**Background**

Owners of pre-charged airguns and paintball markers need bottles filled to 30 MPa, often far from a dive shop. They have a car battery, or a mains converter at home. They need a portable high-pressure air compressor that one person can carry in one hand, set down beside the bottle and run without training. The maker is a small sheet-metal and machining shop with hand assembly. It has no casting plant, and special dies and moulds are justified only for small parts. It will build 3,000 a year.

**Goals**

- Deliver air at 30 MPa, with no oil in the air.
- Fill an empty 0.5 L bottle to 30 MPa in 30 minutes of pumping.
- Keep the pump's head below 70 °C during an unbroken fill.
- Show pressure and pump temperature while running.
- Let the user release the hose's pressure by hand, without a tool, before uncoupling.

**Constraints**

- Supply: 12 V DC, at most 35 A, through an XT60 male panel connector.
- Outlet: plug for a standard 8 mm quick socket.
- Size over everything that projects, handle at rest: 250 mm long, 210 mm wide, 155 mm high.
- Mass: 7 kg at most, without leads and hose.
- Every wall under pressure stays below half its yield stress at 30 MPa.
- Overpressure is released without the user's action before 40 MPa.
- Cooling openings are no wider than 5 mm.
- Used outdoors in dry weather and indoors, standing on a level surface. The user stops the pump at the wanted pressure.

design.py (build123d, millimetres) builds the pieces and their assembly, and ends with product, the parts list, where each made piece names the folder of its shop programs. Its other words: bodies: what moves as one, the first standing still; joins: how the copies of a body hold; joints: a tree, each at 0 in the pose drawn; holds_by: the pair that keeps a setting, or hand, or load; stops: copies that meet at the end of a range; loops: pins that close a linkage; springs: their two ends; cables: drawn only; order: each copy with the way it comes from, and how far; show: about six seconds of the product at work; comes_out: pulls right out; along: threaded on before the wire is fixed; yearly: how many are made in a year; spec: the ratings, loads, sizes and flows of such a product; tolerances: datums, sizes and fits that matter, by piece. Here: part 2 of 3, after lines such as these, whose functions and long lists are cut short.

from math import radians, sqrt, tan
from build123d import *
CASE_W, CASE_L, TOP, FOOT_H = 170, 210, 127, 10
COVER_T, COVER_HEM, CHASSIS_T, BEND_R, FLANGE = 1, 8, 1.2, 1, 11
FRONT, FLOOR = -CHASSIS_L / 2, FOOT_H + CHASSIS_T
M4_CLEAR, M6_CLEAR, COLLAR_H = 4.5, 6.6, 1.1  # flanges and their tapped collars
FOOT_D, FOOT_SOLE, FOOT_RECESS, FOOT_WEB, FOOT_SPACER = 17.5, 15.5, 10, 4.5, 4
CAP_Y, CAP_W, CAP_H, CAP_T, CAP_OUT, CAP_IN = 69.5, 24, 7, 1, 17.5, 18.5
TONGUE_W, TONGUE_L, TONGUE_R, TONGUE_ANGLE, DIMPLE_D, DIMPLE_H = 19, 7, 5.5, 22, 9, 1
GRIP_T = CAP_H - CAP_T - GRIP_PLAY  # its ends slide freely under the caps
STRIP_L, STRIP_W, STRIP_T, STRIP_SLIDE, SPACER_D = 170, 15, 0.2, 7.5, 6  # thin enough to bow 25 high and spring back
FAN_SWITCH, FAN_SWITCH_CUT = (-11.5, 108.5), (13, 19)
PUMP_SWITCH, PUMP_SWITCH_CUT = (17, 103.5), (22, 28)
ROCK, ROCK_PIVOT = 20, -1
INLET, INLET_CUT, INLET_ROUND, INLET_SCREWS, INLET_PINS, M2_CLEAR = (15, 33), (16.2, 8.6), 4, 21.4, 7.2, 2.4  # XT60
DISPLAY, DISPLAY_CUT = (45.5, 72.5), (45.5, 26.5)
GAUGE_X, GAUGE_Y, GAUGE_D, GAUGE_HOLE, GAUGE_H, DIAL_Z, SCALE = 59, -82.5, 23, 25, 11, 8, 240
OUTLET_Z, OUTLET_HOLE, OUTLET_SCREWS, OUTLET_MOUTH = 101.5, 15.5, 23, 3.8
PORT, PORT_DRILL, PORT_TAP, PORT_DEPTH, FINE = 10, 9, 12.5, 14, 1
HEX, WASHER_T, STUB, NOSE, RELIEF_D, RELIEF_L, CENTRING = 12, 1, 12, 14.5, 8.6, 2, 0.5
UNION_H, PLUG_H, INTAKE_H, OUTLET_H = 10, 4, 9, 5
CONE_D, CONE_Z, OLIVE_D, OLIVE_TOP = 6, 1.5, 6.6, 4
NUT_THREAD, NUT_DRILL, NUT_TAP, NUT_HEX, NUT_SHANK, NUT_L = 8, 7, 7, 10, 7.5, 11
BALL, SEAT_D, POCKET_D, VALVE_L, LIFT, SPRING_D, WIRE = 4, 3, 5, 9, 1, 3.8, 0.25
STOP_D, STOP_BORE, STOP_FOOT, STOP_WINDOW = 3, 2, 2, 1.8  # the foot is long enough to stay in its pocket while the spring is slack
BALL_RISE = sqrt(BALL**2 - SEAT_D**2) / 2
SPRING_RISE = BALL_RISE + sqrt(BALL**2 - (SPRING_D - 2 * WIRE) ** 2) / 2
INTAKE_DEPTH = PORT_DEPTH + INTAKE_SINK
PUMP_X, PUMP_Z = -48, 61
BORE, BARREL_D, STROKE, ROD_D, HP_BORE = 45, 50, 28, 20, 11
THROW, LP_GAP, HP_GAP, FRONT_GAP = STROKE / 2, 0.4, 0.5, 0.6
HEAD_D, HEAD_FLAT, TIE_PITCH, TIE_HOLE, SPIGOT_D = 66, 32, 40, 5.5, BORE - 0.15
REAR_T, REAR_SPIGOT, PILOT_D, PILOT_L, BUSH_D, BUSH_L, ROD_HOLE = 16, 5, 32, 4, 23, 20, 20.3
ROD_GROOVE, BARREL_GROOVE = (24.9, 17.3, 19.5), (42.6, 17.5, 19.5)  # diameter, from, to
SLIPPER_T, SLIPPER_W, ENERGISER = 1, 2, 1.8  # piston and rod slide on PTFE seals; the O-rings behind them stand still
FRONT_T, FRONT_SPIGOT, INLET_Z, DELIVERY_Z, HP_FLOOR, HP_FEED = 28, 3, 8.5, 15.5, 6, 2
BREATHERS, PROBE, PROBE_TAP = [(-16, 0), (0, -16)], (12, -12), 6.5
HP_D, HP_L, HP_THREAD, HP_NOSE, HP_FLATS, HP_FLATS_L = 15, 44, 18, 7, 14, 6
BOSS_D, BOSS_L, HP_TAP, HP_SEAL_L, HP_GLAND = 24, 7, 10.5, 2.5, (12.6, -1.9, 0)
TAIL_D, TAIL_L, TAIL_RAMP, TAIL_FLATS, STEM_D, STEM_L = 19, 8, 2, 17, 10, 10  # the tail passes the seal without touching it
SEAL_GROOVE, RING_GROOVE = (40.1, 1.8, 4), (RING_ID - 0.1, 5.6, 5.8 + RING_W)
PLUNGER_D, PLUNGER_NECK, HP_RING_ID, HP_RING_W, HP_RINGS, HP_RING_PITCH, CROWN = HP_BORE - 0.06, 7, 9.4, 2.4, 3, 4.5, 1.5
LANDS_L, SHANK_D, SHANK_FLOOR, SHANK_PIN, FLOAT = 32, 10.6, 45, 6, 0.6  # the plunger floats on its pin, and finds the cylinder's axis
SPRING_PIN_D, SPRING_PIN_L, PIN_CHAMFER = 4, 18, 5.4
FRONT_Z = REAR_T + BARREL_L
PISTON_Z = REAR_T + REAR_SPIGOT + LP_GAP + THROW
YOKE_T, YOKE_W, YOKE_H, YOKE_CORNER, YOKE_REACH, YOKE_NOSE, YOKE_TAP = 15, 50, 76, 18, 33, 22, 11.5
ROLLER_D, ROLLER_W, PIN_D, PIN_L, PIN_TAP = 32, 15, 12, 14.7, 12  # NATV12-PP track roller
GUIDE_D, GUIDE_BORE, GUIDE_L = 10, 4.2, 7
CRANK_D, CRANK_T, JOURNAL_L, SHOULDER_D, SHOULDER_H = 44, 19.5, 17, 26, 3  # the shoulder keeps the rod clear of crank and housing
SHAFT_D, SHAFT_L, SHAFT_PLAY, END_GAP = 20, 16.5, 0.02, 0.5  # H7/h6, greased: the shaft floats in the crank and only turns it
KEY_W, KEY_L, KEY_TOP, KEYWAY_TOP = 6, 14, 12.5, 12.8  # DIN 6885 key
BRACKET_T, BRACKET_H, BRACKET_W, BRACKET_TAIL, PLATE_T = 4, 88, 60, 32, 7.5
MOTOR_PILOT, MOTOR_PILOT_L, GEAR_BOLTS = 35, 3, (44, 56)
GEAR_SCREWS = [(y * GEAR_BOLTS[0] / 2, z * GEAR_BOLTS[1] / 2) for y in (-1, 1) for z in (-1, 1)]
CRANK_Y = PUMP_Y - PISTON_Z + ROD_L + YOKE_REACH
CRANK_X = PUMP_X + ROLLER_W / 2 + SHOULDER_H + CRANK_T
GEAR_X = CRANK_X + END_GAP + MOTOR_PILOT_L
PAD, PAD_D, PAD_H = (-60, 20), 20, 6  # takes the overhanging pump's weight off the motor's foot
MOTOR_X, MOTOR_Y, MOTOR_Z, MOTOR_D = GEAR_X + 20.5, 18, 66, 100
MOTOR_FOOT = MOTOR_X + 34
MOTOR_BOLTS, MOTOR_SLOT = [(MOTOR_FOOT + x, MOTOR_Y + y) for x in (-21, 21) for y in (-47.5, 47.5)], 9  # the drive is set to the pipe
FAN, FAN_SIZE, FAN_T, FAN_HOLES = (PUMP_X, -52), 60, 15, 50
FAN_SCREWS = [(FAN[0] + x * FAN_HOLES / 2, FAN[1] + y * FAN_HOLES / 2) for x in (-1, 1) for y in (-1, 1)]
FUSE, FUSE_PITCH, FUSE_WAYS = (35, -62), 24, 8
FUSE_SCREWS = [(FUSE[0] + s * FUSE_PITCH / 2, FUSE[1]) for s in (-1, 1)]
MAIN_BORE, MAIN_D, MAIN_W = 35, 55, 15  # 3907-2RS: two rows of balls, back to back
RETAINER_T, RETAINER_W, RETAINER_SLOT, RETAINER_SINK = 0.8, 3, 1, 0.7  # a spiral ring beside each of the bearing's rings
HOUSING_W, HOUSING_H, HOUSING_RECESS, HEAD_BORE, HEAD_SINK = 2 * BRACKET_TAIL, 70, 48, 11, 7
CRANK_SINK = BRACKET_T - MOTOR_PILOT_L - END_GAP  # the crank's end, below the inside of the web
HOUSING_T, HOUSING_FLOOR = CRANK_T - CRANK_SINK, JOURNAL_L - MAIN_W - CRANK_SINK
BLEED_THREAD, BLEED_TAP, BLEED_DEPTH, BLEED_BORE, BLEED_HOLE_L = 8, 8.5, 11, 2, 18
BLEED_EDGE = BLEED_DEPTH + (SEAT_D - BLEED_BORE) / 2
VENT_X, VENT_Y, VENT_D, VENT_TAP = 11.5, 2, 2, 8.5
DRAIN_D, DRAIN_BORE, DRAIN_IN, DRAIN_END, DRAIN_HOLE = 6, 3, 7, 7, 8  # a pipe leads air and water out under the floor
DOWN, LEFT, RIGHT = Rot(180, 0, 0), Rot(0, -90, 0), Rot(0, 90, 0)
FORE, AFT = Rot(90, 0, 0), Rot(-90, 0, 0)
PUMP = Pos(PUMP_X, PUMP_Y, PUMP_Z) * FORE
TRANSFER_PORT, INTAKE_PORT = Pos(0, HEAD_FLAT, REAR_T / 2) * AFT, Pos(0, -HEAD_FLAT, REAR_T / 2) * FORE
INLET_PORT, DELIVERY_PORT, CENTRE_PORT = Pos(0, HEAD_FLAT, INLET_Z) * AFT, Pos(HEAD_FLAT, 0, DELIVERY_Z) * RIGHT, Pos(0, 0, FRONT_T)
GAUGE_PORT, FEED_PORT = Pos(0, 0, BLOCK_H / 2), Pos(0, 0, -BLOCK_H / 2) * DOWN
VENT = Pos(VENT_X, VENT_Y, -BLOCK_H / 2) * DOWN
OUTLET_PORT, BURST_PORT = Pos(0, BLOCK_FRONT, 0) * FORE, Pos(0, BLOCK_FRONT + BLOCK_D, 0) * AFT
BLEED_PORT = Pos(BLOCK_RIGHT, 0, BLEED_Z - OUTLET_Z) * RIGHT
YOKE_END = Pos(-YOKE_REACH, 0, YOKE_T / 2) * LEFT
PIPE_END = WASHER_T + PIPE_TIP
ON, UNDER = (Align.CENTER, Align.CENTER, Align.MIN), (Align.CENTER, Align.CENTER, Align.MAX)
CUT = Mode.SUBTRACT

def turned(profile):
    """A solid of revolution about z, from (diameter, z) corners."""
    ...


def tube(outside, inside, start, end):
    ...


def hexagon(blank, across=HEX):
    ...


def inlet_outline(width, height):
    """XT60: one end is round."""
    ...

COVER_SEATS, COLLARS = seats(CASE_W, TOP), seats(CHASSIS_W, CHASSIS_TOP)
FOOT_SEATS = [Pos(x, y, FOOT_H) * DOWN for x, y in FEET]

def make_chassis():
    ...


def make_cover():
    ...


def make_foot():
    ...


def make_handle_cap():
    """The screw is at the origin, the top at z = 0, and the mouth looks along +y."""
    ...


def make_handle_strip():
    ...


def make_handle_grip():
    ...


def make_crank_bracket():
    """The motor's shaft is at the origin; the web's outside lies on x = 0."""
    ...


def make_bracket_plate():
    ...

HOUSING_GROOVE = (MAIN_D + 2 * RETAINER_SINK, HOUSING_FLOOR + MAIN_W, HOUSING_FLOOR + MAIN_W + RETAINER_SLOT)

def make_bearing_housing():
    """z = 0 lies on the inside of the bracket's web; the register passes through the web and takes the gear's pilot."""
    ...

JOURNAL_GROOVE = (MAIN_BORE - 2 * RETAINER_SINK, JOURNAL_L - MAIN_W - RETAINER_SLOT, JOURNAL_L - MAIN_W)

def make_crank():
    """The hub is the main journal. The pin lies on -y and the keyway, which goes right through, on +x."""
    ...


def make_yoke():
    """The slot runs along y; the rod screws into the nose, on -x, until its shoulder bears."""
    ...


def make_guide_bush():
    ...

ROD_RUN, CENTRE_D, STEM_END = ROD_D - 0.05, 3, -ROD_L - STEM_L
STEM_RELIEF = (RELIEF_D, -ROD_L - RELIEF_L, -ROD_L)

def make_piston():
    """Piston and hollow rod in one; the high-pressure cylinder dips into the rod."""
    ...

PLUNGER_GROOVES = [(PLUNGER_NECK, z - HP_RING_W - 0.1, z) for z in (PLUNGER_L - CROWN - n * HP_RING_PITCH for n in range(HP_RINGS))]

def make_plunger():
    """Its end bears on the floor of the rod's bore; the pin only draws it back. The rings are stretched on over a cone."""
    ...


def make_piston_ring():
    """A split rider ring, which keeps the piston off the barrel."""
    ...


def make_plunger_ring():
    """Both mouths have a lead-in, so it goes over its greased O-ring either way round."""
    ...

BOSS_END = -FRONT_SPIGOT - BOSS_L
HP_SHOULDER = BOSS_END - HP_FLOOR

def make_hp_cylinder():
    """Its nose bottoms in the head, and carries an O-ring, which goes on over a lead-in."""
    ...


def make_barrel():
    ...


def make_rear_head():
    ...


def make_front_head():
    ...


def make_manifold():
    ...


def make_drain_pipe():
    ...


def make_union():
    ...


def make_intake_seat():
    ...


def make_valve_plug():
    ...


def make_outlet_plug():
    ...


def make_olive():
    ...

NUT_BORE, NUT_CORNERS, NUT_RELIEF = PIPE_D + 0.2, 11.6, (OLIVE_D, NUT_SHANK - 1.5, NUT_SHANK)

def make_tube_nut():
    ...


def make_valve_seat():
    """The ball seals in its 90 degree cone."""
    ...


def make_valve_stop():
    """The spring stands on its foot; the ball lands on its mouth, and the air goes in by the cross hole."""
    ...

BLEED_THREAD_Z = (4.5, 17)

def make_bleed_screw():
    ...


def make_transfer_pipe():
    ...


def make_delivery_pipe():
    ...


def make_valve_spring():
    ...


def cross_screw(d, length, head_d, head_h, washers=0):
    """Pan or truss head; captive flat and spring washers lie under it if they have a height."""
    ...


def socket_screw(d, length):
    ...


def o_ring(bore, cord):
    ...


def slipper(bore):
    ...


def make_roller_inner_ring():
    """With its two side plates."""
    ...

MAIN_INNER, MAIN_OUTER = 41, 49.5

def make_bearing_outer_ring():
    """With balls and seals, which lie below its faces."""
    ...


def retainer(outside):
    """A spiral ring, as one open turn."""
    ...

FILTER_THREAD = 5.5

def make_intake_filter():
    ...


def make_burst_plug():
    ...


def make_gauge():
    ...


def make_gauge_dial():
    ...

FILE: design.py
def make_gauge_needle():
    with BuildPart() as p:
        add(turned([(0, DIAL_Z - 0.5), (1, DIAL_Z - 0.5), (1, DIAL_Z + 0.3), (4, DIAL_Z + 0.3), (4, DIAL_Z + 1.1), (0, DIAL_Z + 1.1)]))
        with BuildSketch(Plane.XY.offset(DIAL_Z + 0.5)):
            Polygon((0, -0.7), (8.5, -0.25), (8.5, 0.25), (0, 0.7), align=None)
        extrude(amount=0.4)
    return p.part

def make_gauge_lens():
    return turned([(0, GAUGE_H - 1), (20, GAUGE_H - 1), (20, GAUGE_H), (19, GAUGE_H + 0.4), (0, GAUGE_H + 0.4)])


def snap_body(cut, depth, panel):
    """The body of a panel unit below z = 0, with a springy catch at each end of y."""
    w, h = cut[0] - 0.2, cut[1] - 0.2
    with BuildPart() as p:
        Box(w, h, depth, align=UNDER)
        with BuildSketch(Plane.YZ):
            Polygon((h / 2, -panel), (h / 2, -panel - 5), (h / 2 + 0.6, -panel), align=None)
            mirror(about=Plane.YZ)
        extrude(amount=w / 4, both=True)
    return p.part


TAB_L, TAB_PITCH, POLE_PITCH = 8, 9, 11


def switch_body(cut, bezel, rocker, depth, poles):
    with BuildPart() as p:
        with BuildSketch():
            RectangleRounded(*bezel, 1)
        extrude(amount=2)
        chamfer(p.edges().group_by(Axis.Z)[-1], 0.4)
        add(snap_body(cut, depth, CHASSIS_T))
        with Locations((0, 0, 2)):
            Box(rocker[0] + 0.4, rocker[1] + 1, 8, align=UNDER, mode=CUT)
        with Locations((0, 0, -depth)), GridLocations(POLE_PITCH, TAB_PITCH, poles, 2):  # spade terminals
            Box(6.3, 0.8, TAB_L, align=UNDER)
    return p.part


def switch_rocker(width, height):
    """About its pivot; the face is dished, and the upper end lies flush when it is off."""
    half, face = height / 2, 2.5 - ROCK_PIVOT
    with BuildPart() as p:
        with BuildSketch(Plane.YZ):
            with BuildLine():
                rim = face + half * tan(radians(ROCK / 2))
                ThreePointArc((half - 0.9, rim), (0, face), (0.9 - half, rim))
                Polyline((0.9 - half, rim), (-half, 0), (0, -1.5), (half, 0), (half - 0.9, rim))
            make_face()
        extrude(amount=width / 2, both=True)
    return p.part


def make_inlet():
    """z = 0 is the inside of the panel."""
    w, h = INLET_CUT[0] - 0.3, INLET_CUT[1] - 0.3
    with BuildPart() as p:
        with BuildSketch():
            SlotOverall(INLET_SCREWS + 6, h + 2)
            with GridLocations(INLET_SCREWS, 0, 2, 1):
                Circle(1, mode=CUT)
        extrude(amount=-4)
        with BuildSketch(Plane.XY.offset(3.2)):
            add(inlet_outline(w, h))
        extrude(amount=-12)
        with BuildSketch(Plane.XY.offset(3.2)) as mouth:  # two corners are cut off, so the plug goes in one way only
            Rectangle(w - 1.4, h - 1.4)
            chamfer(mouth.vertices().group_by(Axis.X)[0], 2.6)
            with Locations((0, h / 2 - 0.7)):
                Rectangle(1.4, 1.4, mode=CUT)
        extrude(amount=-7.5, mode=CUT)
        with GridLocations(INLET_PINS, 0, 2, 1):
            Hole(1.75)
    return p.part


def make_inlet_pin():
    with BuildPart() as p:
        add(turned([(0, -13), (3.5, -13), (3.5, 1.5), (2.6, 2.2), (1.4, 2.2), (1.4, -2), (0, -2)]))
        with Locations((0, 0, -2)), PolarLocations(0, 2, 0, 180):
            Box(4, 0.4, 5, align=ON, mode=CUT)
    return p.part


WINDOW, DISPLAY_DEPTH = (36, 18), 16


def make_display():
    with BuildPart() as p:
        with BuildSketch():
            RectangleRounded(48, 29, 1)
        extrude(amount=2.5)
        chamfer(p.edges().group_by(Axis.Z)[-1], 0.6)
        add(snap_body(DISPLAY_CUT, DISPLAY_DEPTH, COVER_T))
        with BuildSketch(Plane.XY.offset(0.5)):
            Rectangle(*WINDOW)
        extrude(amount=2, taper=-50, mode=CUT)
        Box(*WINDOW, 1, mode=CUT)
    return p.part


def make_display_window():
    with BuildPart() as p:
        Box(*WINDOW, 1)
        with BuildSketch(Plane.XY.offset(0.5)):  # three seven-segment LED cells
            with GridLocations(11, 0, 3, 1):
                with GridLocations(0, 6.2, 1, 3):
                    SlotOverall(5, 1)
                with GridLocations(6.2, 6.2, 2, 2):
                    SlotOverall(5, 1, rotation=90)
        extrude(amount=-0.15, mode=CUT)
    return p.part


def make_probe():
    with BuildPart() as p:
        with BuildSketch():
            Circle(4)
            Rectangle(8, 4, align=(Align.MIN, Align.CENTER))
            Circle(2.15, mode=CUT)
        extrude(amount=0.8)
        with Locations((6, 0, 0)):
            Box(8, 4, 3.5, align=(Align.MIN, Align.CENTER, Align.MIN))
    return p.part


def make_fan():
    with BuildPart() as p:
        with BuildSketch():
            RectangleRounded(FAN_SIZE, FAN_SIZE, 4)
            Circle(FAN_SIZE / 2 - 1.2, mode=CUT)
            with GridLocations(FAN_HOLES, FAN_HOLES, 2, 2):
                Circle(M4_CLEAR / 2, mode=CUT)
        extrude(amount=FAN_T)
        with BuildSketch(Plane.XY.offset(FAN_T)):
            Circle(12)
            with PolarLocations(0, 2, 0, 180):
                Rectangle(FAN_SIZE - 1, 3)
        extrude(amount=-2)
        with Locations((0, 0, FAN_T)):
            Cylinder(4, FAN_T - 4, align=UNDER)
    return p.part


def make_fan_rotor():
    with BuildPart() as p:
        with Locations((0, 0, 6.5)):
            with PolarLocations(18.5, 7):
                Box(17, 12, 1, rotation=(40, 0, 0))
            Cylinder(12, 11)
        with Locations((0, 0, 3.9)):
            Cylinder(4.05, FAN_T, align=ON, mode=CUT)
    return p.part


def make_fuse_holder():
    with BuildPart() as p:
        Box(36, 16, 16, align=ON)
        fillet(p.edges().filter_by(Axis.Z), 3)
        with Locations((-18, 0, 12), (18, -FUSE_WAYS / 2, 12), (18, FUSE_WAYS / 2, 12)):  # one terminal in, two out
            Box(2 * TAB_L, 6.3, 0.8)
        with GridLocations(FUSE_PITCH, 0, 2, 1):
            Hole(2, 9)
    return p.part


def make_cable_clip():
    """The leads run along y."""
    with BuildPart() as p:
        Box(14, 14, 1.5, align=ON)
        with BuildSketch(Plane.XZ.shift_origin((0, 0, 4))):
            RectangleRounded(11, 7, 2)
            RectangleRounded(9, 5, 1, mode=CUT)
        extrude(amount=2.5, both=True)
    return p.part


MOTOR_TABS = [(MOTOR_X + x, MOTOR_Y - MOTOR_D / 2 - 10, MOTOR_Z) for x in (16, 30)]
GEAR_TAP, GEAR_T, SHAFT_IN = 12, 30, 25


def make_motor():
    """Can, gear housing and foot, in the case's own coordinates."""
    axis = Pos(MOTOR_X, MOTOR_Y, MOTOR_Z) * RIGHT
    with BuildPart() as p:
        with Locations(axis):
            add(turned([(0, 0), (MOTOR_D - 6, 0), (MOTOR_D + 2, 4), (MOTOR_D + 2, 12), (MOTOR_D, 12), (MOTOR_D, 62), (MOTOR_D + 2, 62),
                        (MOTOR_D + 2, 68), (MOTOR_D - 8, 71), (34, 72), (30, 75), (0, 75)]))
        with BuildSketch(Plane.YZ.offset(GEAR_X)):
            with Locations((CRANK_Y, PUMP_Z)):
                Circle(31)
                RectangleRounded(GEAR_BOLTS[0] + 12, GEAR_BOLTS[1] + 12, 6)
            with Locations((MOTOR_Y + 2, MOTOR_Z)):
                Circle(18)
        extrude(amount=GEAR_T)
        with Locations(Pos(GEAR_X, CRANK_Y, PUMP_Z) * LEFT * Rot(0, 0, 90)):
            Cylinder(MOTOR_PILOT / 2 - 0.01, MOTOR_PILOT_L, align=ON)
            Hole(SHAFT_D / 2 + 0.07, SHAFT_IN)
            with Locations(GEAR_SCREWS):
                Hole(3, GEAR_TAP)
        with Locations((MOTOR_FOOT, MOTOR_Y, FLOOR)):
            Box(56, 112, 3, align=ON)
            Box(56, 50, 14, align=ON)
        with Locations([(x, y, FLOOR) for x, y in MOTOR_BOLTS]):
            Cylinder(5.5, 8, align=ON)
            Hole(3, 8)
        with Locations(MOTOR_TABS):
            Box(6.3, 12, 0.8, align=(Align.CENTER, Align.MIN, Align.CENTER))
    return p.part


def make_motor_shaft():
    d, end = SHAFT_D - SHAFT_PLAY, CRANK_X - GEAR_X - SHAFT_IN + 0.1
    with BuildPart() as p:
        add(turned([(0, end), (d, end), (d, SHAFT_L - 0.7), (d - 1, SHAFT_L), (0, SHAFT_L)]))
        with Locations((KEY_TOP, 0, (SHAFT_L - KEY_L) / 2)):
            Box(KEY_W, KEY_W, SHAFT_L, align=(Align.MAX, Align.CENTER, Align.MIN), mode=CUT)
    return p.part


def make_key():
    with BuildPart() as p:
        with Locations((KEY_TOP - KEY_W / 2, 0, SHAFT_L / 2)):
            Box(KEY_W, KEY_W, KEY_L)
    return p.part

def middle(groove):
    return Pos(0, 0, (groove[1] + groove[2]) / 2)


# Where things sit in the product
HEAD = PUMP * Pos(0, 0, FRONT_Z)
PISTON = PUMP * Pos(0, 0, PISTON_Z)
PLUNGER = PISTON * Pos(0, 0, -SHANK_FLOOR)
BLOCK = Pos(GAUGE_X, GAUGE_Y, OUTLET_Z)
CRANK = Pos(CRANK_X, CRANK_Y, PUMP_Z) * LEFT * Rot(0, 0, 90)
HOUSING, MAIN = CRANK * Pos(0, 0, CRANK_SINK), CRANK * Pos(0, 0, JOURNAL_L - MAIN_W)
PIN = CRANK * Pos(0, -THROW, CRANK_T + SHOULDER_H)
CYLINDER = HEAD * Pos(0, 0, HP_FLOOR)
GUIDE = Pos(PUMP_X, CRANK_Y, PUMP_Z + YOKE_H / 2)
BLEED = BLOCK * BLEED_PORT * Pos(0, 0, -BLEED_EDGE)
WASHER = Pos(0, 0, WASHER_T)
UNION_PORTS = [PUMP * TRANSFER_PORT, HEAD * INLET_PORT, HEAD * DELIVERY_PORT, BLOCK * FEED_PORT]
PORTS = UNION_PORTS + [PUMP * INTAKE_PORT, HEAD * CENTRE_PORT, BLOCK * GAUGE_PORT, BLOCK * BURST_PORT, BLOCK * OUTLET_PORT]
GAUGE = BLOCK * GAUGE_PORT * WASHER
NEEDLE = GAUGE * Rot(0, 0, 60)  # at zero; it rises clockwise
VALVES = {  # each seat, with z the way the air goes
    "intake": PUMP * INTAKE_PORT * Pos(0, 0, VALVE_L - INTAKE_DEPTH) * DOWN,
    "transfer": PUMP * TRANSFER_PORT * Pos(0, 0, -PORT_DEPTH),
    "inlet": HEAD * INLET_PORT * Pos(0, 0, VALVE_L - PORT_DEPTH) * DOWN,
    "delivery": HEAD * CENTRE_PORT * Pos(0, 0, -PORT_DEPTH)}
FILTER = PUMP * INTAKE_PORT * WASHER * Pos(0, 0, INTAKE_H)
CAPS = [Pos(0, -CAP_Y, TOP + CAP_H), Pos(0, CAP_Y, TOP + CAP_H) * Rot(0, 0, 180)]
STRAP = Pos(0, 0, TOP + GRIP_T / 2)
SMALL, LARGE = (Pos(x, FRONT, z) * FORE for x, z in (FAN_SWITCH, PUMP_SWITCH))
SMALL_DEPTH, LARGE_DEPTH = 13, 19
ROCKER_OFF = Pos(0, 0, ROCK_PIVOT) * Rot(-ROCK / 2, 0, 0)
SOCKET = Pos(INLET[0], FRONT + CHASSIS_T, INLET[1]) * FORE
SENSOR = HEAD * Pos(*PROBE, FRONT_T)
CLIPS = [Pos(-8, FRONT + CHASSIS_T, 78) * AFT, Pos(-34, 18, PUMP_Z + BRACKET_H / 2)]
SQUARE = [(x, y) for x in (-0.5, 0.5) for y in (-0.5, 0.5)]

if __name__ == "__main__":
    cover_screw, panel_screw = cross_screw(4, 6, 7, 2.6, 1.8), cross_screw(4, 10, 7, 2.6, 1.8)
    cap_screw, fan_screw, inlet_screw = cross_screw(4, 12, 8.4, 2.2), cross_screw(4, 22, 8, 3.1), cross_screw(2, 5, 4, 1.6)
    short_screw, m6_screw, tie_bolt = cross_screw(4, 6, 8, 3.1), socket_screw(6, 12), socket_screw(5, 100)
    foot, cap, union, olive, tube_nut = make_foot(), make_handle_cap(), make_union(), make_olive(), make_tube_nut()
    spring, stop, pin, ball = make_valve_spring(), make_valve_stop(), make_inlet_pin(), Sphere(BALL / 2)
    nut = hexagon(turned([(4, 0), (9, 0), (9, 3.2), (6.6, 3.2), (6.6, 4.5), (5.6, 5), (4, 5)]), 7)
    copper, spacer = tube(14, 10.2, 0, WASHER_T), tube(SPACER_D, 4.2, 0, CAP_H - CAP_T - DIMPLE_H)
    assembly = Compound(children=[
        Pos() * make_chassis(),  # Chassis-1
        Pos() * make_cover(),  # Cover-1
        *[at * cover_screw for at in COVER_SEATS],  # Cover screw
        *[at * foot for at in FOOT_SEATS],  # Foot
        *[at * tube(SPACER_D, 4.2, 0, FOOT_SPACER) for at in FOOT_SEATS],  # Foot spacer
        *[at * Pos(0, 0, FOOT_SPACER) * panel_screw for at in FOOT_SEATS],  # Foot screw
        STRAP * make_handle_strip(),  # Handle strip-1
        STRAP * make_handle_grip(),  # Handle grip-1
        *[at * cap for at in CAPS],  # Handle cap
        *[at * Pos(0, 0, -CAP_H) * spacer for at in CAPS],  # Handle spacer
        *[at * Pos(0, 0, -DIMPLE_H) * cap_screw for at in CAPS],  # Handle screw
        *[at * Pos(0, 0, -CAP_H - COVER_T) * DOWN * nut for at in CAPS],  # Handle nut
        Pos(*PAD, FLOOR) * DOWN * turned([(0, 0), (PAD_D, 0), (PAD_D * 0.84, -PAD_H), (0, -PAD_H)]),  # Pump pad-1
        Pos() * make_motor(),  # Gear motor-1
        CRANK * make_motor_shaft(),  # Motor shaft-1
        *[Pos(x, y, FOOT_H) * DOWN * socket_screw(6, 10) for x, y in MOTOR_BOLTS],  # Motor screw
        Pos(GEAR_X, CRANK_Y, PUMP_Z) * make_crank_bracket(),  # Crank bracket-1
        PUMP * make_bracket_plate(),  # Bracket plate-1
        HOUSING * make_bearing_housing(),  # Bearing housing-1
        *[HOUSING * Pos(*at, HOUSING_T - HEAD_SINK) * socket_screw(6, 25) for at in GEAR_SCREWS],  # Bracket screw
        MAIN * tube(MAIN_INNER, MAIN_BORE, 0, MAIN_W),  # Bearing inner ring-1
        MAIN * make_bearing_outer_ring(),  # Bearing outer ring-1
        HOUSING * middle(HOUSING_GROOVE) * retainer(HOUSING_GROOVE[0]),  # Housing retaining ring-1
        CRANK * middle(JOURNAL_GROOVE) * retainer(JOURNAL_GROOVE[0] + 2 * RETAINER_W),  # Crank retaining ring-1
        CRANK * make_key(),  # Key-1
        CRANK * make_crank(),  # Crank-1
        PIN * make_roller_inner_ring(),  # Roller inner ring-1
        PIN * tube(ROLLER_D, 20.06, 0.5, ROLLER_W - 0.5),  # Roller outer ring-1
        PIN * Pos(0, 0, ROLLER_W) * tube(18, 6.4, 0, 1.6),  # Roller washer-1
        PIN * Pos(0, 0, ROLLER_W + 1.6) * m6_screw,  # Roller screw-1
        Plane.YZ.location * Pos(CRANK_Y, PUMP_Z, PUMP_X - YOKE_T / 2) * make_yoke(),  # Yoke-1
        PLUNGER * Pos(SPRING_PIN_L / 2, 0, SHANK_PIN) * LEFT * tube(SPRING_PIN_D, 2, 0, SPRING_PIN_L),  # Spring pin-1
        GUIDE * make_guide_bush(),  # Guide bush-1
        GUIDE * Pos(0, 0, GUIDE_L) * socket_screw(4, 12),  # Guide screw-1
        PUMP * make_rear_head(),  # Rear head-1
        PUMP * tube(BUSH_D + 0.05, ROD_D, -PILOT_L, BUSH_L - PILOT_L),  # Rod bush-1
        PUMP * middle(ROD_GROOVE) * o_ring(22, ENERGISER),  # Rod O-ring-1
        PUMP * middle(ROD_GROOVE) * slipper(ROD_RUN),  # Rod seal-1
        PUMP * middle(BARREL_GROOVE) * o_ring(42, 1.5),  # Barrel O-ring-1
        PUMP * Pos(0, 0, REAR_T) * make_barrel(),  # Barrel-1
        PISTON * make_piston(),  # Piston-1
        PISTON * middle(SEAL_GROOVE) * o_ring(40, ENERGISER),  # Piston O-ring-1
        PISTON * middle(SEAL_GROOVE) * slipper(BORE - 2 * SLIPPER_T),  # Piston seal-1
        PISTON * middle(RING_GROOVE) * make_piston_ring(),  # Piston ring-1
        PLUNGER * make_plunger(),  # Plunger-1
        *[PLUNGER * middle(groove) * o_ring(PLUNGER_NECK, 1.5) for groove in PLUNGER_GROOVES],  # Plunger O-ring
        *[PLUNGER * middle(groove) * make_plunger_ring() for groove in PLUNGER_GROOVES],  # Plunger ring
        HEAD * make_front_head(),  # Front head-1
        CYLINDER * make_hp_cylinder(),  # HP cylinder-1
        CYLINDER * middle(HP_GLAND) * o_ring(12, 1.5),  # Cylinder O-ring-1
        *[HEAD * Pos(x * TIE_PITCH, y * TIE_PITCH, FRONT_T) * tie_bolt for x, y in SQUARE],  # Tie bolt
        *[at * copper for at in PORTS],  # Sealing washer
        *[at * Pos(0, 0, BALL_RISE) * ball for at in VALVES.values()],  # Valve ball
        *[at * Pos(0, 0, SPRING_RISE) * spring for at in VALVES.values()],  # Valve spring
        *[at * Pos(0, 0, VALVE_L) * DOWN * stop for at in VALVES.values()],  # Valve stop
        *[VALVES[name] * make_valve_seat() for name in ("delivery", "transfer")],  # Valve seat
        PUMP * INTAKE_PORT * WASHER * make_intake_seat(),  # Intake seat-1
        FILTER * make_intake_filter(),  # Intake filter-1
        HEAD * CENTRE_PORT * WASHER * make_valve_plug(),  # Valve plug-1
        *[at * WASHER * union for at in UNION_PORTS],  # Union
        *[at * WASHER * olive for at in UNION_PORTS],  # Olive
        *[at * WASHER * Pos(0, 0, OLIVE_TOP) * tube_nut for at in UNION_PORTS],  # Tube nut
        Pos((UNION_PORTS[0] * Pos(0, 0, PIPE_END)).position) * make_transfer_pipe(),  # Transfer pipe-1
        Pos((UNION_PORTS[2] * Pos(0, 0, PIPE_END)).position) * make_delivery_pipe(),  # Delivery pipe-1
        BLOCK * make_manifold(),  # Manifold-1
        *[Pos(GAUGE_X, FRONT, OUTLET_Z + s * OUTLET_SCREWS / 2) * FORE * panel_screw for s in (-1, 1)],  # Manifold screw
        BLOCK * OUTLET_PORT * WASHER * Rot(0, 0, 30) * make_outlet_plug(),  # Outlet plug-1
        BLOCK * BURST_PORT * WASHER * make_burst_plug(),  # Burst plug-1
        BLEED * make_bleed_screw(),  # Bleed screw-1
        BLOCK * VENT * make_drain_pipe(),  # Drain pipe-1
        GAUGE * make_gauge(),  # Gauge-1
        NEEDLE * Rot(0, 0, -SCALE) * make_gauge_dial(),  # Gauge dial-1
        NEEDLE * make_gauge_needle(),  # Gauge needle-1
        GAUGE * make_gauge_lens(),  # Gauge lens-1
        SMALL * switch_body(FAN_SWITCH_CUT, (15, 21), (10.5, 14), SMALL_DEPTH, 1),  # Fan switch-1
        SMALL * ROCKER_OFF * switch_rocker(10.5, 14),  # Fan rocker-1
        LARGE * switch_body(PUMP_SWITCH_CUT, (25, 31), (18.5, 21.5), LARGE_DEPTH, 2),  # Pump switch-1
        LARGE * ROCKER_OFF * switch_rocker(18.5, 21.5),  # Pump rocker-1
        SOCKET * make_inlet(),  # Inlet-1
        *[SOCKET * Pos(s * INLET_PINS / 2, 0, 0) * pin for s in (-1, 1)],  # Inlet pin
        *[SOCKET * Pos(s * INLET_SCREWS / 2, 0, CHASSIS_T) * inlet_screw for s in (-1, 1)],  # Inlet screw
        Pos(*FUSE, FLOOR) * make_fuse_holder(),  # Fuse holder-1
        *[Pos(x, y, FOOT_H) * DOWN * panel_screw for x, y in FUSE_SCREWS],  # Fuse screw
        Pos(*FAN, FLOOR) * make_fan(),  # Fan-1
        Pos(*FAN, FLOOR) * make_fan_rotor(),  # Fan rotor-1
        *[Pos(x, y, FOOT_H) * DOWN * fan_screw for x, y in FAN_SCREWS],  # Fan screw
        *[Pos(x, y, FLOOR + FAN_T) * nut for x, y in FAN_SCREWS],  # Fan nut
        Pos(*DISPLAY, TOP) * make_display(),  # Display-1
        Pos(*DISPLAY, TOP) * make_display_window(),  # Display window-1
        SENSOR * make_probe(),  # Probe-1
        SENSOR * Pos(0, 0, 0.8) * short_screw,  # Probe screw-1
        *[at * make_cable_clip() for at in CLIPS],  # Cable clip
    ])


def point(place, z=0):
    return list((place * Pos(0, 0, z)).position)


def way(place):
    return list(place.z_axis.direction)


def thread(d, pitch, start, end, male=False, place=Pos()):
    return {"male": male, "d": d, "pitch": pitch, "from": point(place, start), "to": point(place, end)}


def made(folder, material, finish, **more):
    return {"folder": folder, "material": material, "finish": finish, **more}


def bought(name, finish, material, **more):
    return {"bought": name, "finish": finish, "material": material, **more}


def screw(name, d, pitch, length):
    return bought(name, "chrome", "steel", threads=[thread(d, pitch, 0, -length, True)])


def copies(name, *numbers):
    return [f"{name}-{n}" for n in (range(1, numbers[0] + 1) if len(numbers) == 1 else numbers)]


def put(what, towards, travel=30):
    return {"put": [what] if isinstance(what, str) else what, "from": list(towards), "travel": travel}


def fitting(name, number):
    """A sealing washer, then what is screwed down on it."""
    return [put(f"Sealing washer-{number}", way(PORTS[number - 1])), put(name, way(PORTS[number - 1]))]


def valve(number, towards):
    """Ball, spring and stop, the deepest first: only the inlet valve goes in ball first."""
    parts = [f"Valve {name}-{number}" for name in ("ball", "spring", "stop")]
    return [put(part, towards) for part in (parts if number == 3 else parts[::-1])]


def loaded(name, number, valve_number):
    """A fitting stands nose up and takes its washer and valve. The head is turned port down, and the fitting screwed in from below."""
    nose = [-v for v in way(PORTS[number - 1])]
    return {"group": name, "steps": [{"put": [name]}, put(f"Sealing washer-{number}", nose), *valve(valve_number, nose)]}


def pipe_ends(name, *ends):
    steps = [{"put": [name]}]
    for n in ends:
        inward = [-v for v in way(UNION_PORTS[n - 1])]
        steps += [put(f"Tube nut-{n}", inward), put(f"Olive-{n}", inward)]
    return {"group": name, "steps": steps}


def lead(d, colour, *through):
    return {"d": d, "finish": f"{colour} plastic", "through": [["frame", list(at), list(to)] for at, to in through]}


X, Y, Z, NX, NY, NZ = (1, 0, 0), (0, 1, 0), (0, 0, 1), (-1, 0, 0), (0, -1, 0), (0, 0, -1)
ALUMINIUM, STAINLESS, STEEL = "aluminium 6061-T6", "stainless steel 303", "structural steel S355"
STUB_THREAD = thread(PORT, FINE, -RELIEF_L, -STUB, True)
MOTOR_NAME = "brushed DC gear motor 12 V 350 W, 2700 rpm, 9:1, keyed 20 mm shaft"
MAIN_NAME = "double-row angular contact ball bearing 3907-2RS C3, 35 x 55 x 15"
GAUGE_NAME, ROLLER_NAME = "pressure gauge 23 mm, 0 to 40 MPa, M10x1", "yoke-type track roller NATV12-PP 12 x 32 x 15"
FAN_NAME, INLET_NAME = "axial fan 60 x 60 x 15, 12 V 3 W", "XT60 male panel connector 12 V 60 A"
SMALL_NAME, LARGE_NAME = "snap-in rocker switch 19 x 13, 12 V 10 A", "snap-in two-pole rocker switch 28 x 22, 12 V 35 A"
DISPLAY_NAME = "snap-in LED temperature display 48 x 29, 12 V 0.3 W"
SEMS = "pan head screw M4x{} with captive spring and flat washers"
PLUS, MINUS = (point(SOCKET * Pos(s * INLET_PINS / 2, 0, 0), -13) for s in (1, -1))
FUSE_IN, FUSE_PUMP, FUSE_FAN = ((FUSE[0] + s * (18 + TAB_L), FUSE[1] + n * FUSE_WAYS / 2, FLOOR + 12) for s, n in ((-1, 0), (1, -1), (1, 1)))
LARGE_IN, LARGE_OUT, BRIDGE_IN, BRIDGE_OUT = (
    point(LARGE * Pos(pole * POLE_PITCH / 2, s * TAB_PITCH / 2, 0), -LARGE_DEPTH - TAB_L) for pole in (1, -1) for s in (1, -1))
SMALL_IN, SMALL_OUT = (point(SMALL * Pos(0, s * TAB_PITCH / 2, 0), -SMALL_DEPTH - TAB_L) for s in (1, -1))

FAN_LEADS = [(FAN[0] + FAN_SIZE / 2, FAN[1] + y, FLOOR + FAN_T - 2) for y in (2, -2)]
DISPLAY_LEADS = [(DISPLAY[0] - DISPLAY_CUT[0] / 2 + 0.1, DISPLAY[1] + y, TOP - 8) for y in (-8, -3, 2, 6)]
PROBE_LEADS = [point(SENSOR * Pos(14, y, 0), 1.75) for y in (0.8, -0.8)]
LOCKED = {"Motor screw": (4, "Gear motor-1"), "Bracket screw": (4, "Gear motor-1"), "Roller screw": (1, "Crank-1"), "Piston": (1, "Yoke-1"),
          "Guide screw": (1, "Yoke-1"), "Tie bolt": (4, "Bracket plate-1"), "Drain pipe": (1, "Manifold-1"),
          "HP cylinder": (1, "Front head-1"), "Probe screw": (1, "Front head-1"), "Key": (1, "Motor shaft-1")}


def to_display(n):
    """From the front through the clip on the bracket, then a loop behind the motor that lets the cover lift off."""
    x = 2 * n - 3
    return [((x - 8, -45, 112), Y), (point(CLIPS[1] * Pos(-x, 0, 0), 4), Y), ((-8, 62 - x, 106), (1, 1, 0)), ((18, 92 - x, 62), NZ),
            ((28, 92 - x, 42), X), ((40, 90 - x, 62), Z), ((14, DISPLAY_LEADS[n][1], 104), (-1, 0, 1)), (DISPLAY_LEADS[n], X)]


product = {
    "name": "Portable 30 MPa air compressor",
    "yearly": 3000,
    "pieces": {
        "Chassis": made("chassis", "steel DC01", "black paint"),
        "Cover": made("cover", "steel DC01", "#f4571f paint"),
        "Foot": made("foot", "rubber NBR", "black rubber"),
        "Handle strip": made("handle_strip", "stainless spring steel 301", "stainless steel", flexible=True),  # it bows and slides when lifted
        "Handle grip": made("handle_grip", "TPE", "#262626 plastic"),
        "Handle cap": made("handle_cap", "stainless steel 304", "chrome"),  # polished, not plated
        "Crank bracket": made("crank_bracket", STEEL, "black paint"),
        "Bracket plate": made("bracket_plate", STEEL, "black paint"),
        "Bearing housing": made("bearing_housing", ALUMINIUM, "aluminium"),
        "Crank": made("crank", "alloy steel 42CrMo4", "blackened steel"),
        "Yoke": made("yoke", "wear steel 450 HB", "blackened steel", threads=[thread(STEM_D, FINE, 0, -YOKE_TAP, place=YOKE_END)]),
        "Guide bush": made("guide_bush", "brass C360", "brass"),
        "Piston": made("piston", "alloy steel 42CrMo4", "chrome", threads=[thread(STEM_D, FINE, STEM_RELIEF[1], STEM_END, True)]),
        "Plunger": made("plunger", "phosphor bronze", "bronze"),
        "Piston ring": made("piston_ring", "PTFE", "#4a3f35 plastic", flexible=True),  # carbon-filled PTFE
        "Plunger ring": made("plunger_ring", "PTFE", "#4a3f35 plastic", flexible=True),  # carbon-filled PTFE
        "Barrel": made("barrel", ALUMINIUM, "aluminium"),  # hard anodised
        "HP cylinder": made("hp_cylinder", "stainless steel 420", "stainless steel", threads=[thread(HP_THREAD, FINE, -HP_NOSE, HP_SHOULDER, True)]),
        # Both heads are anodised and dyed gold
        "Rear head": made("rear_head", ALUMINIUM, "gold", threads=[thread(PORT, FINE, 0, -PORT_TAP, place=at) for at in (TRANSFER_PORT, INTAKE_PORT)]),
        "Front head": made("front_head", ALUMINIUM, "gold", threads=[thread(HP_THREAD, FINE, BOSS_END, BOSS_END + HP_TAP)] + [
            thread(PORT, FINE, 0, -PORT_TAP, place=at) for at in (INLET_PORT, DELIVERY_PORT, CENTRE_PORT)]),
        "Manifold": made("manifold", ALUMINIUM, "aluminium", threads=[
            thread(BLEED_THREAD, FINE, 0, -BLEED_TAP, place=BLEED_PORT), thread(DRAIN_D, 1, 0, -VENT_TAP, place=VENT),
            *[thread(PORT, FINE, 0, -PORT_TAP, place=at) for at in (GAUGE_PORT, FEED_PORT, OUTLET_PORT, BURST_PORT)]]),
        "Drain pipe": made("drain_pipe", "brass C360", "brass", threads=[thread(DRAIN_D, 1, 0, -DRAIN_IN, True)]),
        "Union": made("union", STAINLESS, "stainless steel", threads=[STUB_THREAD, thread(NUT_THREAD, FINE, UNION_H, UNION_H - NUT_TAP)]),
        "Intake seat": made("intake_seat", STAINLESS, "stainless steel", threads=[STUB_THREAD, thread(NUT_THREAD, FINE, INTAKE_H, INTAKE_H - NUT_TAP)]),
        "Olive": made("olive", "brass C360", "brass"),
        "Tube nut": made("tube_nut", STAINLESS, "stainless steel", threads=[thread(NUT_THREAD, FINE, 0, NUT_RELIEF[1], True)]),
        "Valve seat": made("valve_seat", "phosphor bronze", "bronze"),
        "Valve stop": made("valve_stop", "brass C360", "brass"),
        "Valve plug": made("valve_plug", STAINLESS, "stainless steel", threads=[STUB_THREAD]),
        "Outlet plug": made("outlet_plug", STAINLESS, "stainless steel", threads=[STUB_THREAD]),
        "Bleed screw": made("bleed_screw", STAINLESS, "stainless steel", threads=[thread(BLEED_THREAD, FINE, *BLEED_THREAD_Z, True)]),
        "Transfer pipe": made("transfer_pipe", "copper", "copper"),
        "Delivery pipe": made("delivery_pipe", "stainless steel 316L", "stainless steel"),  # brazing would leave copper too soft for 30 MPa
        "Valve spring": made("valve_spring", "stainless steel 304", "stainless steel"),
        "Gear motor": bought(MOTOR_NAME, "dark grey paint", "steel", grams=2000, threads=[
            *[thread(6, 1, 0, 8, place=Pos(x, y, FLOOR)) for x, y in MOTOR_BOLTS],
            *[thread(6, 1, 0, GEAR_TAP, place=Pos(GEAR_X, CRANK_Y + y, PUMP_Z + z) * RIGHT) for y, z in GEAR_SCREWS]]),
        "Motor shaft": bought(MOTOR_NAME, "steel", "steel"),
        "Key": bought("parallel key DIN 6885 B 6 x 6 x 14", "steel", "steel"),
        "Bearing inner ring": bought(MAIN_NAME, "steel", "bearing steel 100Cr6"),
        "Bearing outer ring": bought(MAIN_NAME, "steel", "bearing steel 100Cr6", grams=80),
        "Housing retaining ring": bought("spiral retaining ring for a 55 bore, 0.8 thick", "blackened steel", "spring steel", flexible=True),
        "Crank retaining ring": bought("spiral retaining ring for a 35 shaft, 0.8 thick", "blackened steel", "spring steel", flexible=True),
        "Roller inner ring": bought(ROLLER_NAME, "steel", "bearing steel 100Cr6"),
        "Roller outer ring": bought(ROLLER_NAME, "steel", "bearing steel 100Cr6"),
        "Roller washer": bought("large washer ISO 7093 M6", "zinc steel", "steel"),
        "Spring pin": bought("coiled spring pin ISO 8748 4 x 18", "blackened steel", "spring steel"),
        "Pump pad": {"bought": f"FOOT {PAD_D}x{PAD_H}"},
        "Rod bush": bought("PTFE-lined wrapped bush 20 x 23 x 20", "bronze", "phosphor bronze"),
        "Rod O-ring": {"bought": "ORING 22x1.8", "material": "rubber FKM"},
        "Rod seal": bought("carbon-filled PTFE rod seal for groove 20 x 24.9 x 2.2", "#4a3f35 plastic", "PTFE", flexible=True),
        "Piston seal": bought("carbon-filled PTFE piston seal for groove 45 x 40.1 x 2.2", "#4a3f35 plastic", "PTFE", flexible=True),
        "Barrel O-ring": {"bought": "ORING 42x1.5", "material": "rubber FKM"},
        "Piston O-ring": {"bought": "ORING 40x1.8", "material": "rubber FKM"},
        "Plunger O-ring": {"bought": "ORING 7x1.5", "material": "rubber FKM"},
        "Cylinder O-ring": {"bought": "ORING 12x1.5", "material": "rubber FKM 90 Shore A"},  # hard, so that 30 MPa can't press it into the gap behind it
        "Valve ball": {"bought": "BALL 4", "material": "stainless steel 420"},
        "Sealing washer": bought("copper sealing washer DIN 7603 A 10 x 14 x 1", "copper", "copper"),
        "Intake filter": bought("flat sintered bronze air filter M8x1, 40 um", "brass", "brass", threads=[thread(NUT_THREAD, FINE, 0, -FILTER_THREAD, True)]),
        "Burst plug": bought("burst disc plug 34.5 MPa, M10x1", "brass", "brass", threads=[STUB_THREAD]),
        "Gauge": bought(GAUGE_NAME, "chrome", "brass", grams=20, threads=[STUB_THREAD]),
        "Gauge dial": bought(GAUGE_NAME, "white paint", "aluminium"),
        "Gauge needle": bought(GAUGE_NAME, "yellow paint", "aluminium"),
        "Gauge lens": bought(GAUGE_NAME, "clear", "PC"),
        "Fan switch": bought(SMALL_NAME, "black plastic", "PA6", grams=3),
        "Fan rocker": bought(SMALL_NAME, "#6e0d10 plastic", "PC"),
        "Pump switch": bought(LARGE_NAME, "black plastic", "PA6", grams=12),
        "Pump rocker": bought(LARGE_NAME, "#c0120f plastic", "PC"),
        "Inlet": bought(INLET_NAME, "#eea612 plastic", "PA6", threads=[thread(2, 0.4, 0, -4, place=Pos(s * INLET_SCREWS / 2, 0, 0)) for s in (-1, 1)]),
        "Inlet pin": bought(INLET_NAME, "gold", "brass"),
        "Fuse holder": bought("two-way fuse holder with 35 A and 3 A 32 V fuses, M4 brass inserts", "black plastic", "PA6", grams=20, threads=[
            thread(4, 0.7, 0, 9, place=Pos(s * FUSE_PITCH / 2, 0, 0)) for s in (-1, 1)]),
        "Fan": bought(FAN_NAME, "black plastic", "PBT-GF30", grams=30),
        "Fan rotor": bought(FAN_NAME, "black plastic", "PBT-GF30"),
        "Display": bought(DISPLAY_NAME, "black plastic", "ABS", grams=18),
        "Display window": bought(DISPLAY_NAME, "#4a3838 plastic", "PC"),
        "Probe": bought("NTC temperature sensor 10k with M4 ring lug", "tin", "copper"),
        "Handle spacer": bought("spacer 6 x 4.2 x 5", "zinc steel", "steel"),
        "Foot spacer": bought("spacer 6 x 4.2 x 4", "zinc steel", "steel"),
        "Cable clip": bought("self-adhesive cable clip 14 x 14", "white plastic", "PA6"),
        "Handle screw": screw("truss head screw M4x12, cross recess", 4, 0.7, 12),
        "Cover screw": screw(SEMS.format(6), 4, 0.7, 4.2),
        **{name: screw(SEMS.format(10), 4, 0.7, 8.2) for name in ("Foot screw", "Manifold screw", "Fuse screw")},
        "Bracket screw": {"bought": "ISO4762 M6x25"},
        "Roller screw": {"bought": "ISO4762 M6x12"},
        "Motor screw": {"bought": "ISO4762 M6x10"},
        "Guide screw": {"bought": "ISO4762 M4x12"},
        "Tie bolt": {"bought": "ISO4762 M5x100", "finish": "blackened steel"},
        "Inlet screw": {"bought": "ISO7045 M2x5"},
        "Probe screw": {"bought": "ISO7045 M4x6"},
        "Fan screw": {"bought": "ISO7045 M4x22"},
        **{name: {"bought": "ISO10511 M4"} for name in ("Fan nut", "Handle nut")}},
    "bodies": {
        "frame": ["Chassis-1"],
        "crank": ["Motor shaft-1", "Key-1", "Crank-1", "Bearing inner ring-1", "Crank retaining ring-1",
                  "Roller inner ring-1", "Roller washer-1", "Roller screw-1"],
        "roller": ["Roller outer ring-1"],
        "piston": ["Piston-1", "Plunger-1", "Piston O-ring-1", "Piston seal-1", "Piston ring-1", "Yoke-1", "Guide bush-1", "Guide screw-1",
                   "Spring pin-1", *copies("Plunger ring", HP_RINGS), *copies("Plunger O-ring", HP_RINGS)],
        **{f"{name} ball": [f"Valve ball-{n}"] for n, name in enumerate(VALVES, 1)},
        "bleed screw": ["Bleed screw-1"], "needle": ["Gauge needle-1"], "fan rotor": ["Fan rotor-1"],
        "fan rocker": ["Fan rocker-1"], "pump rocker": ["Pump rocker-1"]},
    "joins": [
        ["Bracket plate-1", "Crank bracket-1", "weld"],  # MIG
        ["Handle grip-1", "Handle strip-1", "overmould"],
        ["Rod bush-1", "Rear head-1", "press"], ["Spring pin-1", "Piston-1", "press"],
        ["Valve seat-1", "Front head-1", "press"], ["Valve seat-2", "Rear head-1", "press"],
        ["Bearing inner ring-1", "Crank-1", "press"], ["Bearing outer ring-1", "Bearing housing-1", "press"],
        ["Pump pad-1", "Chassis-1", "glue"], ["Cable clip-1", "Chassis-1", "glue"], ["Cable clip-2", "Crank bracket-1", "glue"],  # self-adhesive
        *[[copy, into, "glue"] for name, (count, into) in LOCKED.items() for copy in copies(name, count)],  # anaerobic locking compound
        ["Fan switch-1", "Chassis-1", "snap"], ["Pump switch-1", "Chassis-1", "snap"], ["Display-1", "Cover-1", "snap"],
        *[[f"Olive-{n}", "Transfer pipe-1" if n < 3 else "Delivery pipe-1", "solder"] for n in (1, 2, 3, 4)]],  # silver-brazed by torch
    "joints": [
        {"name": "crank", "type": "hinge", "on": "frame", "moves": "crank", "at": point(CRANK), "axis": X},
        {"name": "roller", "type": "hinge", "on": "crank", "moves": "roller", "at": point(PIN, ROLLER_W / 2), "axis": X},
        {"name": "piston", "type": "slide", "on": "frame", "moves": "piston", "at": point(PUMP), "axis": NY, "range": [-THROW, THROW]},
        *[{"name": name, "type": "slide", "on": "frame", "moves": f"{name} ball", "at": point(at, BALL_RISE), "axis": way(at), "range": [0, LIFT], "holds_by": "load"}
          for name, at in VALVES.items()],
        {"name": "bleed", "type": "screw", "on": "frame", "moves": "bleed screw", "at": point(BLEED), "axis": X, "pitch": FINE, "range": [0, 8 * 360], "comes_out": True},
        {"name": "needle", "type": "hinge", "on": "frame", "moves": "needle", "at": point(GAUGE, DIAL_Z), "axis": NZ, "range": [0, SCALE], "holds_by": "load"},
        {"name": "fan", "type": "hinge", "on": "frame", "moves": "fan rotor", "at": [*FAN, FLOOR + FAN_T / 2], "axis": Z},
        *[{"name": f"{name.lower()} switch", "type": "hinge", "on": "frame", "moves": f"{name.lower()} rocker", "at": point(at, ROCK_PIVOT), "axis": X,
           "range": [0, ROCK], "holds_by": [f"{name} rocker-1", f"{name} switch-1"]} for name, at in (("Fan", SMALL), ("Pump", LARGE))]],
    "loops": [{"between": ["piston", "roller"], "type": "slot", "at": point(PIN, ROLLER_W / 2), "axis": X, "along": Z}],
    "stops": [{"joint": "bleed", "at": 0, "between": ["Bleed screw-1", "Manifold-1"]},
              *[{"joint": name, "at": LIFT, "between": [f"Valve ball-{n}", f"Valve stop-{n}"]} for n, name in enumerate(VALVES, 1)]],
    "springs": [{"copy": f"Valve spring-{n}", "from": [f"{name} ball", point(at, SPRING_RISE)], "to": ["frame", point(at, VALVE_L - STOP_FOOT)]}
                for n, (name, at) in enumerate(VALVES.items(), 1)],
    "cables": [
        lead(4, "red", (PLUS, Y), ((12, -78, 28), (-1, 1, -0.5)), ((3, -67, 24), Y), (FUSE_IN, X)),
        lead(4, "red", (FUSE_PUMP, X), ((70, -64, 40), Z), ((42, -58, 88), (-1, 0, 1.5)), ((29, -62, 107), NX), (LARGE_IN, NY)),
        lead(4, "red", (LARGE_OUT, Y), ((21, -62, 84), NZ), (MOTOR_TABS[0], Y)),
        lead(4, "black", (MOTOR_TABS[1], NY), ((28, -62, 50), (-0.5, -0.5, -1)), (MINUS, NY)),
        lead(1.6, "red", (FUSE_FAN, X), ((70, -56, 40), Z), ((42, -52, 88), (-1, 0, 1.5)), ((3, -60, 118), NX), (SMALL_IN, NY)),
        lead(1.6, "red", (SMALL_IN, Y), ((1, -69, 110), X), (BRIDGE_IN, NY)),
        lead(1.6, "red", (SMALL_OUT, Y), ((1, -69, 101), X), (BRIDGE_OUT, NY)),
        lead(1.6, "red", (SMALL_OUT, Y), ((-7, -60, 80), NZ), ((-7, -52, 35), NZ), (FAN_LEADS[0], NX)),
        lead(1.6, "black", (FAN_LEADS[1], X), ((-4, -68, 32), NY), (MINUS, NY)),
        lead(1.6, "red", (SMALL_OUT, Y), *to_display(0)),
        lead(1.6, "black", (MINUS, Y), ((4, -62, 60), Z), *to_display(1)),
        *[lead(1.2, "black", (a, X), (point(CLIPS[0] * Pos(x, 0, 0), 4), Z), ((x - 8, -78, 93), (0, 1, 0.3)), *to_display(n))
          for a, n, x in zip(PROBE_LEADS, (2, 3), (-1, 1))]],
    "order": [
        {"put": ["Chassis-1"]},
        put(copies("Foot", 4), NZ), put(copies("Foot spacer", 4), NZ), put(copies("Foot screw", 4), NZ), put("Pump pad-1", Z, 130),
        put(["Fan-1", "Fan rotor-1"], Z, 130), put(copies("Fan screw", 4), NZ), put(copies("Fan nut", 4), Z, 130),
        put("Fuse holder-1", Z, 130), put(copies("Fuse screw", 2), NZ),
        {"put": ["Inlet-1", *copies("Inlet pin", 2)], "path": [[0, 20, 0], [0, 0, 130]]}, put(copies("Inlet screw", 2), NY),
        {"group": "bracket", "steps": [{"put": ["Crank bracket-1"]}, put("Bracket plate-1", NY)]},
        {"group": "piston", "steps": [
            {"put": ["Plunger-1"]}, *[put(f"Plunger {ring}-{n}", NY) for n in range(HP_RINGS, 0, -1) for ring in ("O-ring", "ring")],
            put("Piston-1", Y, 70), put("Spring pin-1", NX), put("Piston O-ring-1", Y, 90), put("Piston seal-1", Y, 90), put("Piston ring-1", NY, 40)]},
        {"group": "cylinder", "steps": [{"put": ["HP cylinder-1"]}, put("Cylinder O-ring-1", NY)]},
        loaded("Union-1", 1, 2), loaded("Union-2", 2, 3), loaded("Valve plug-1", 6, 4),
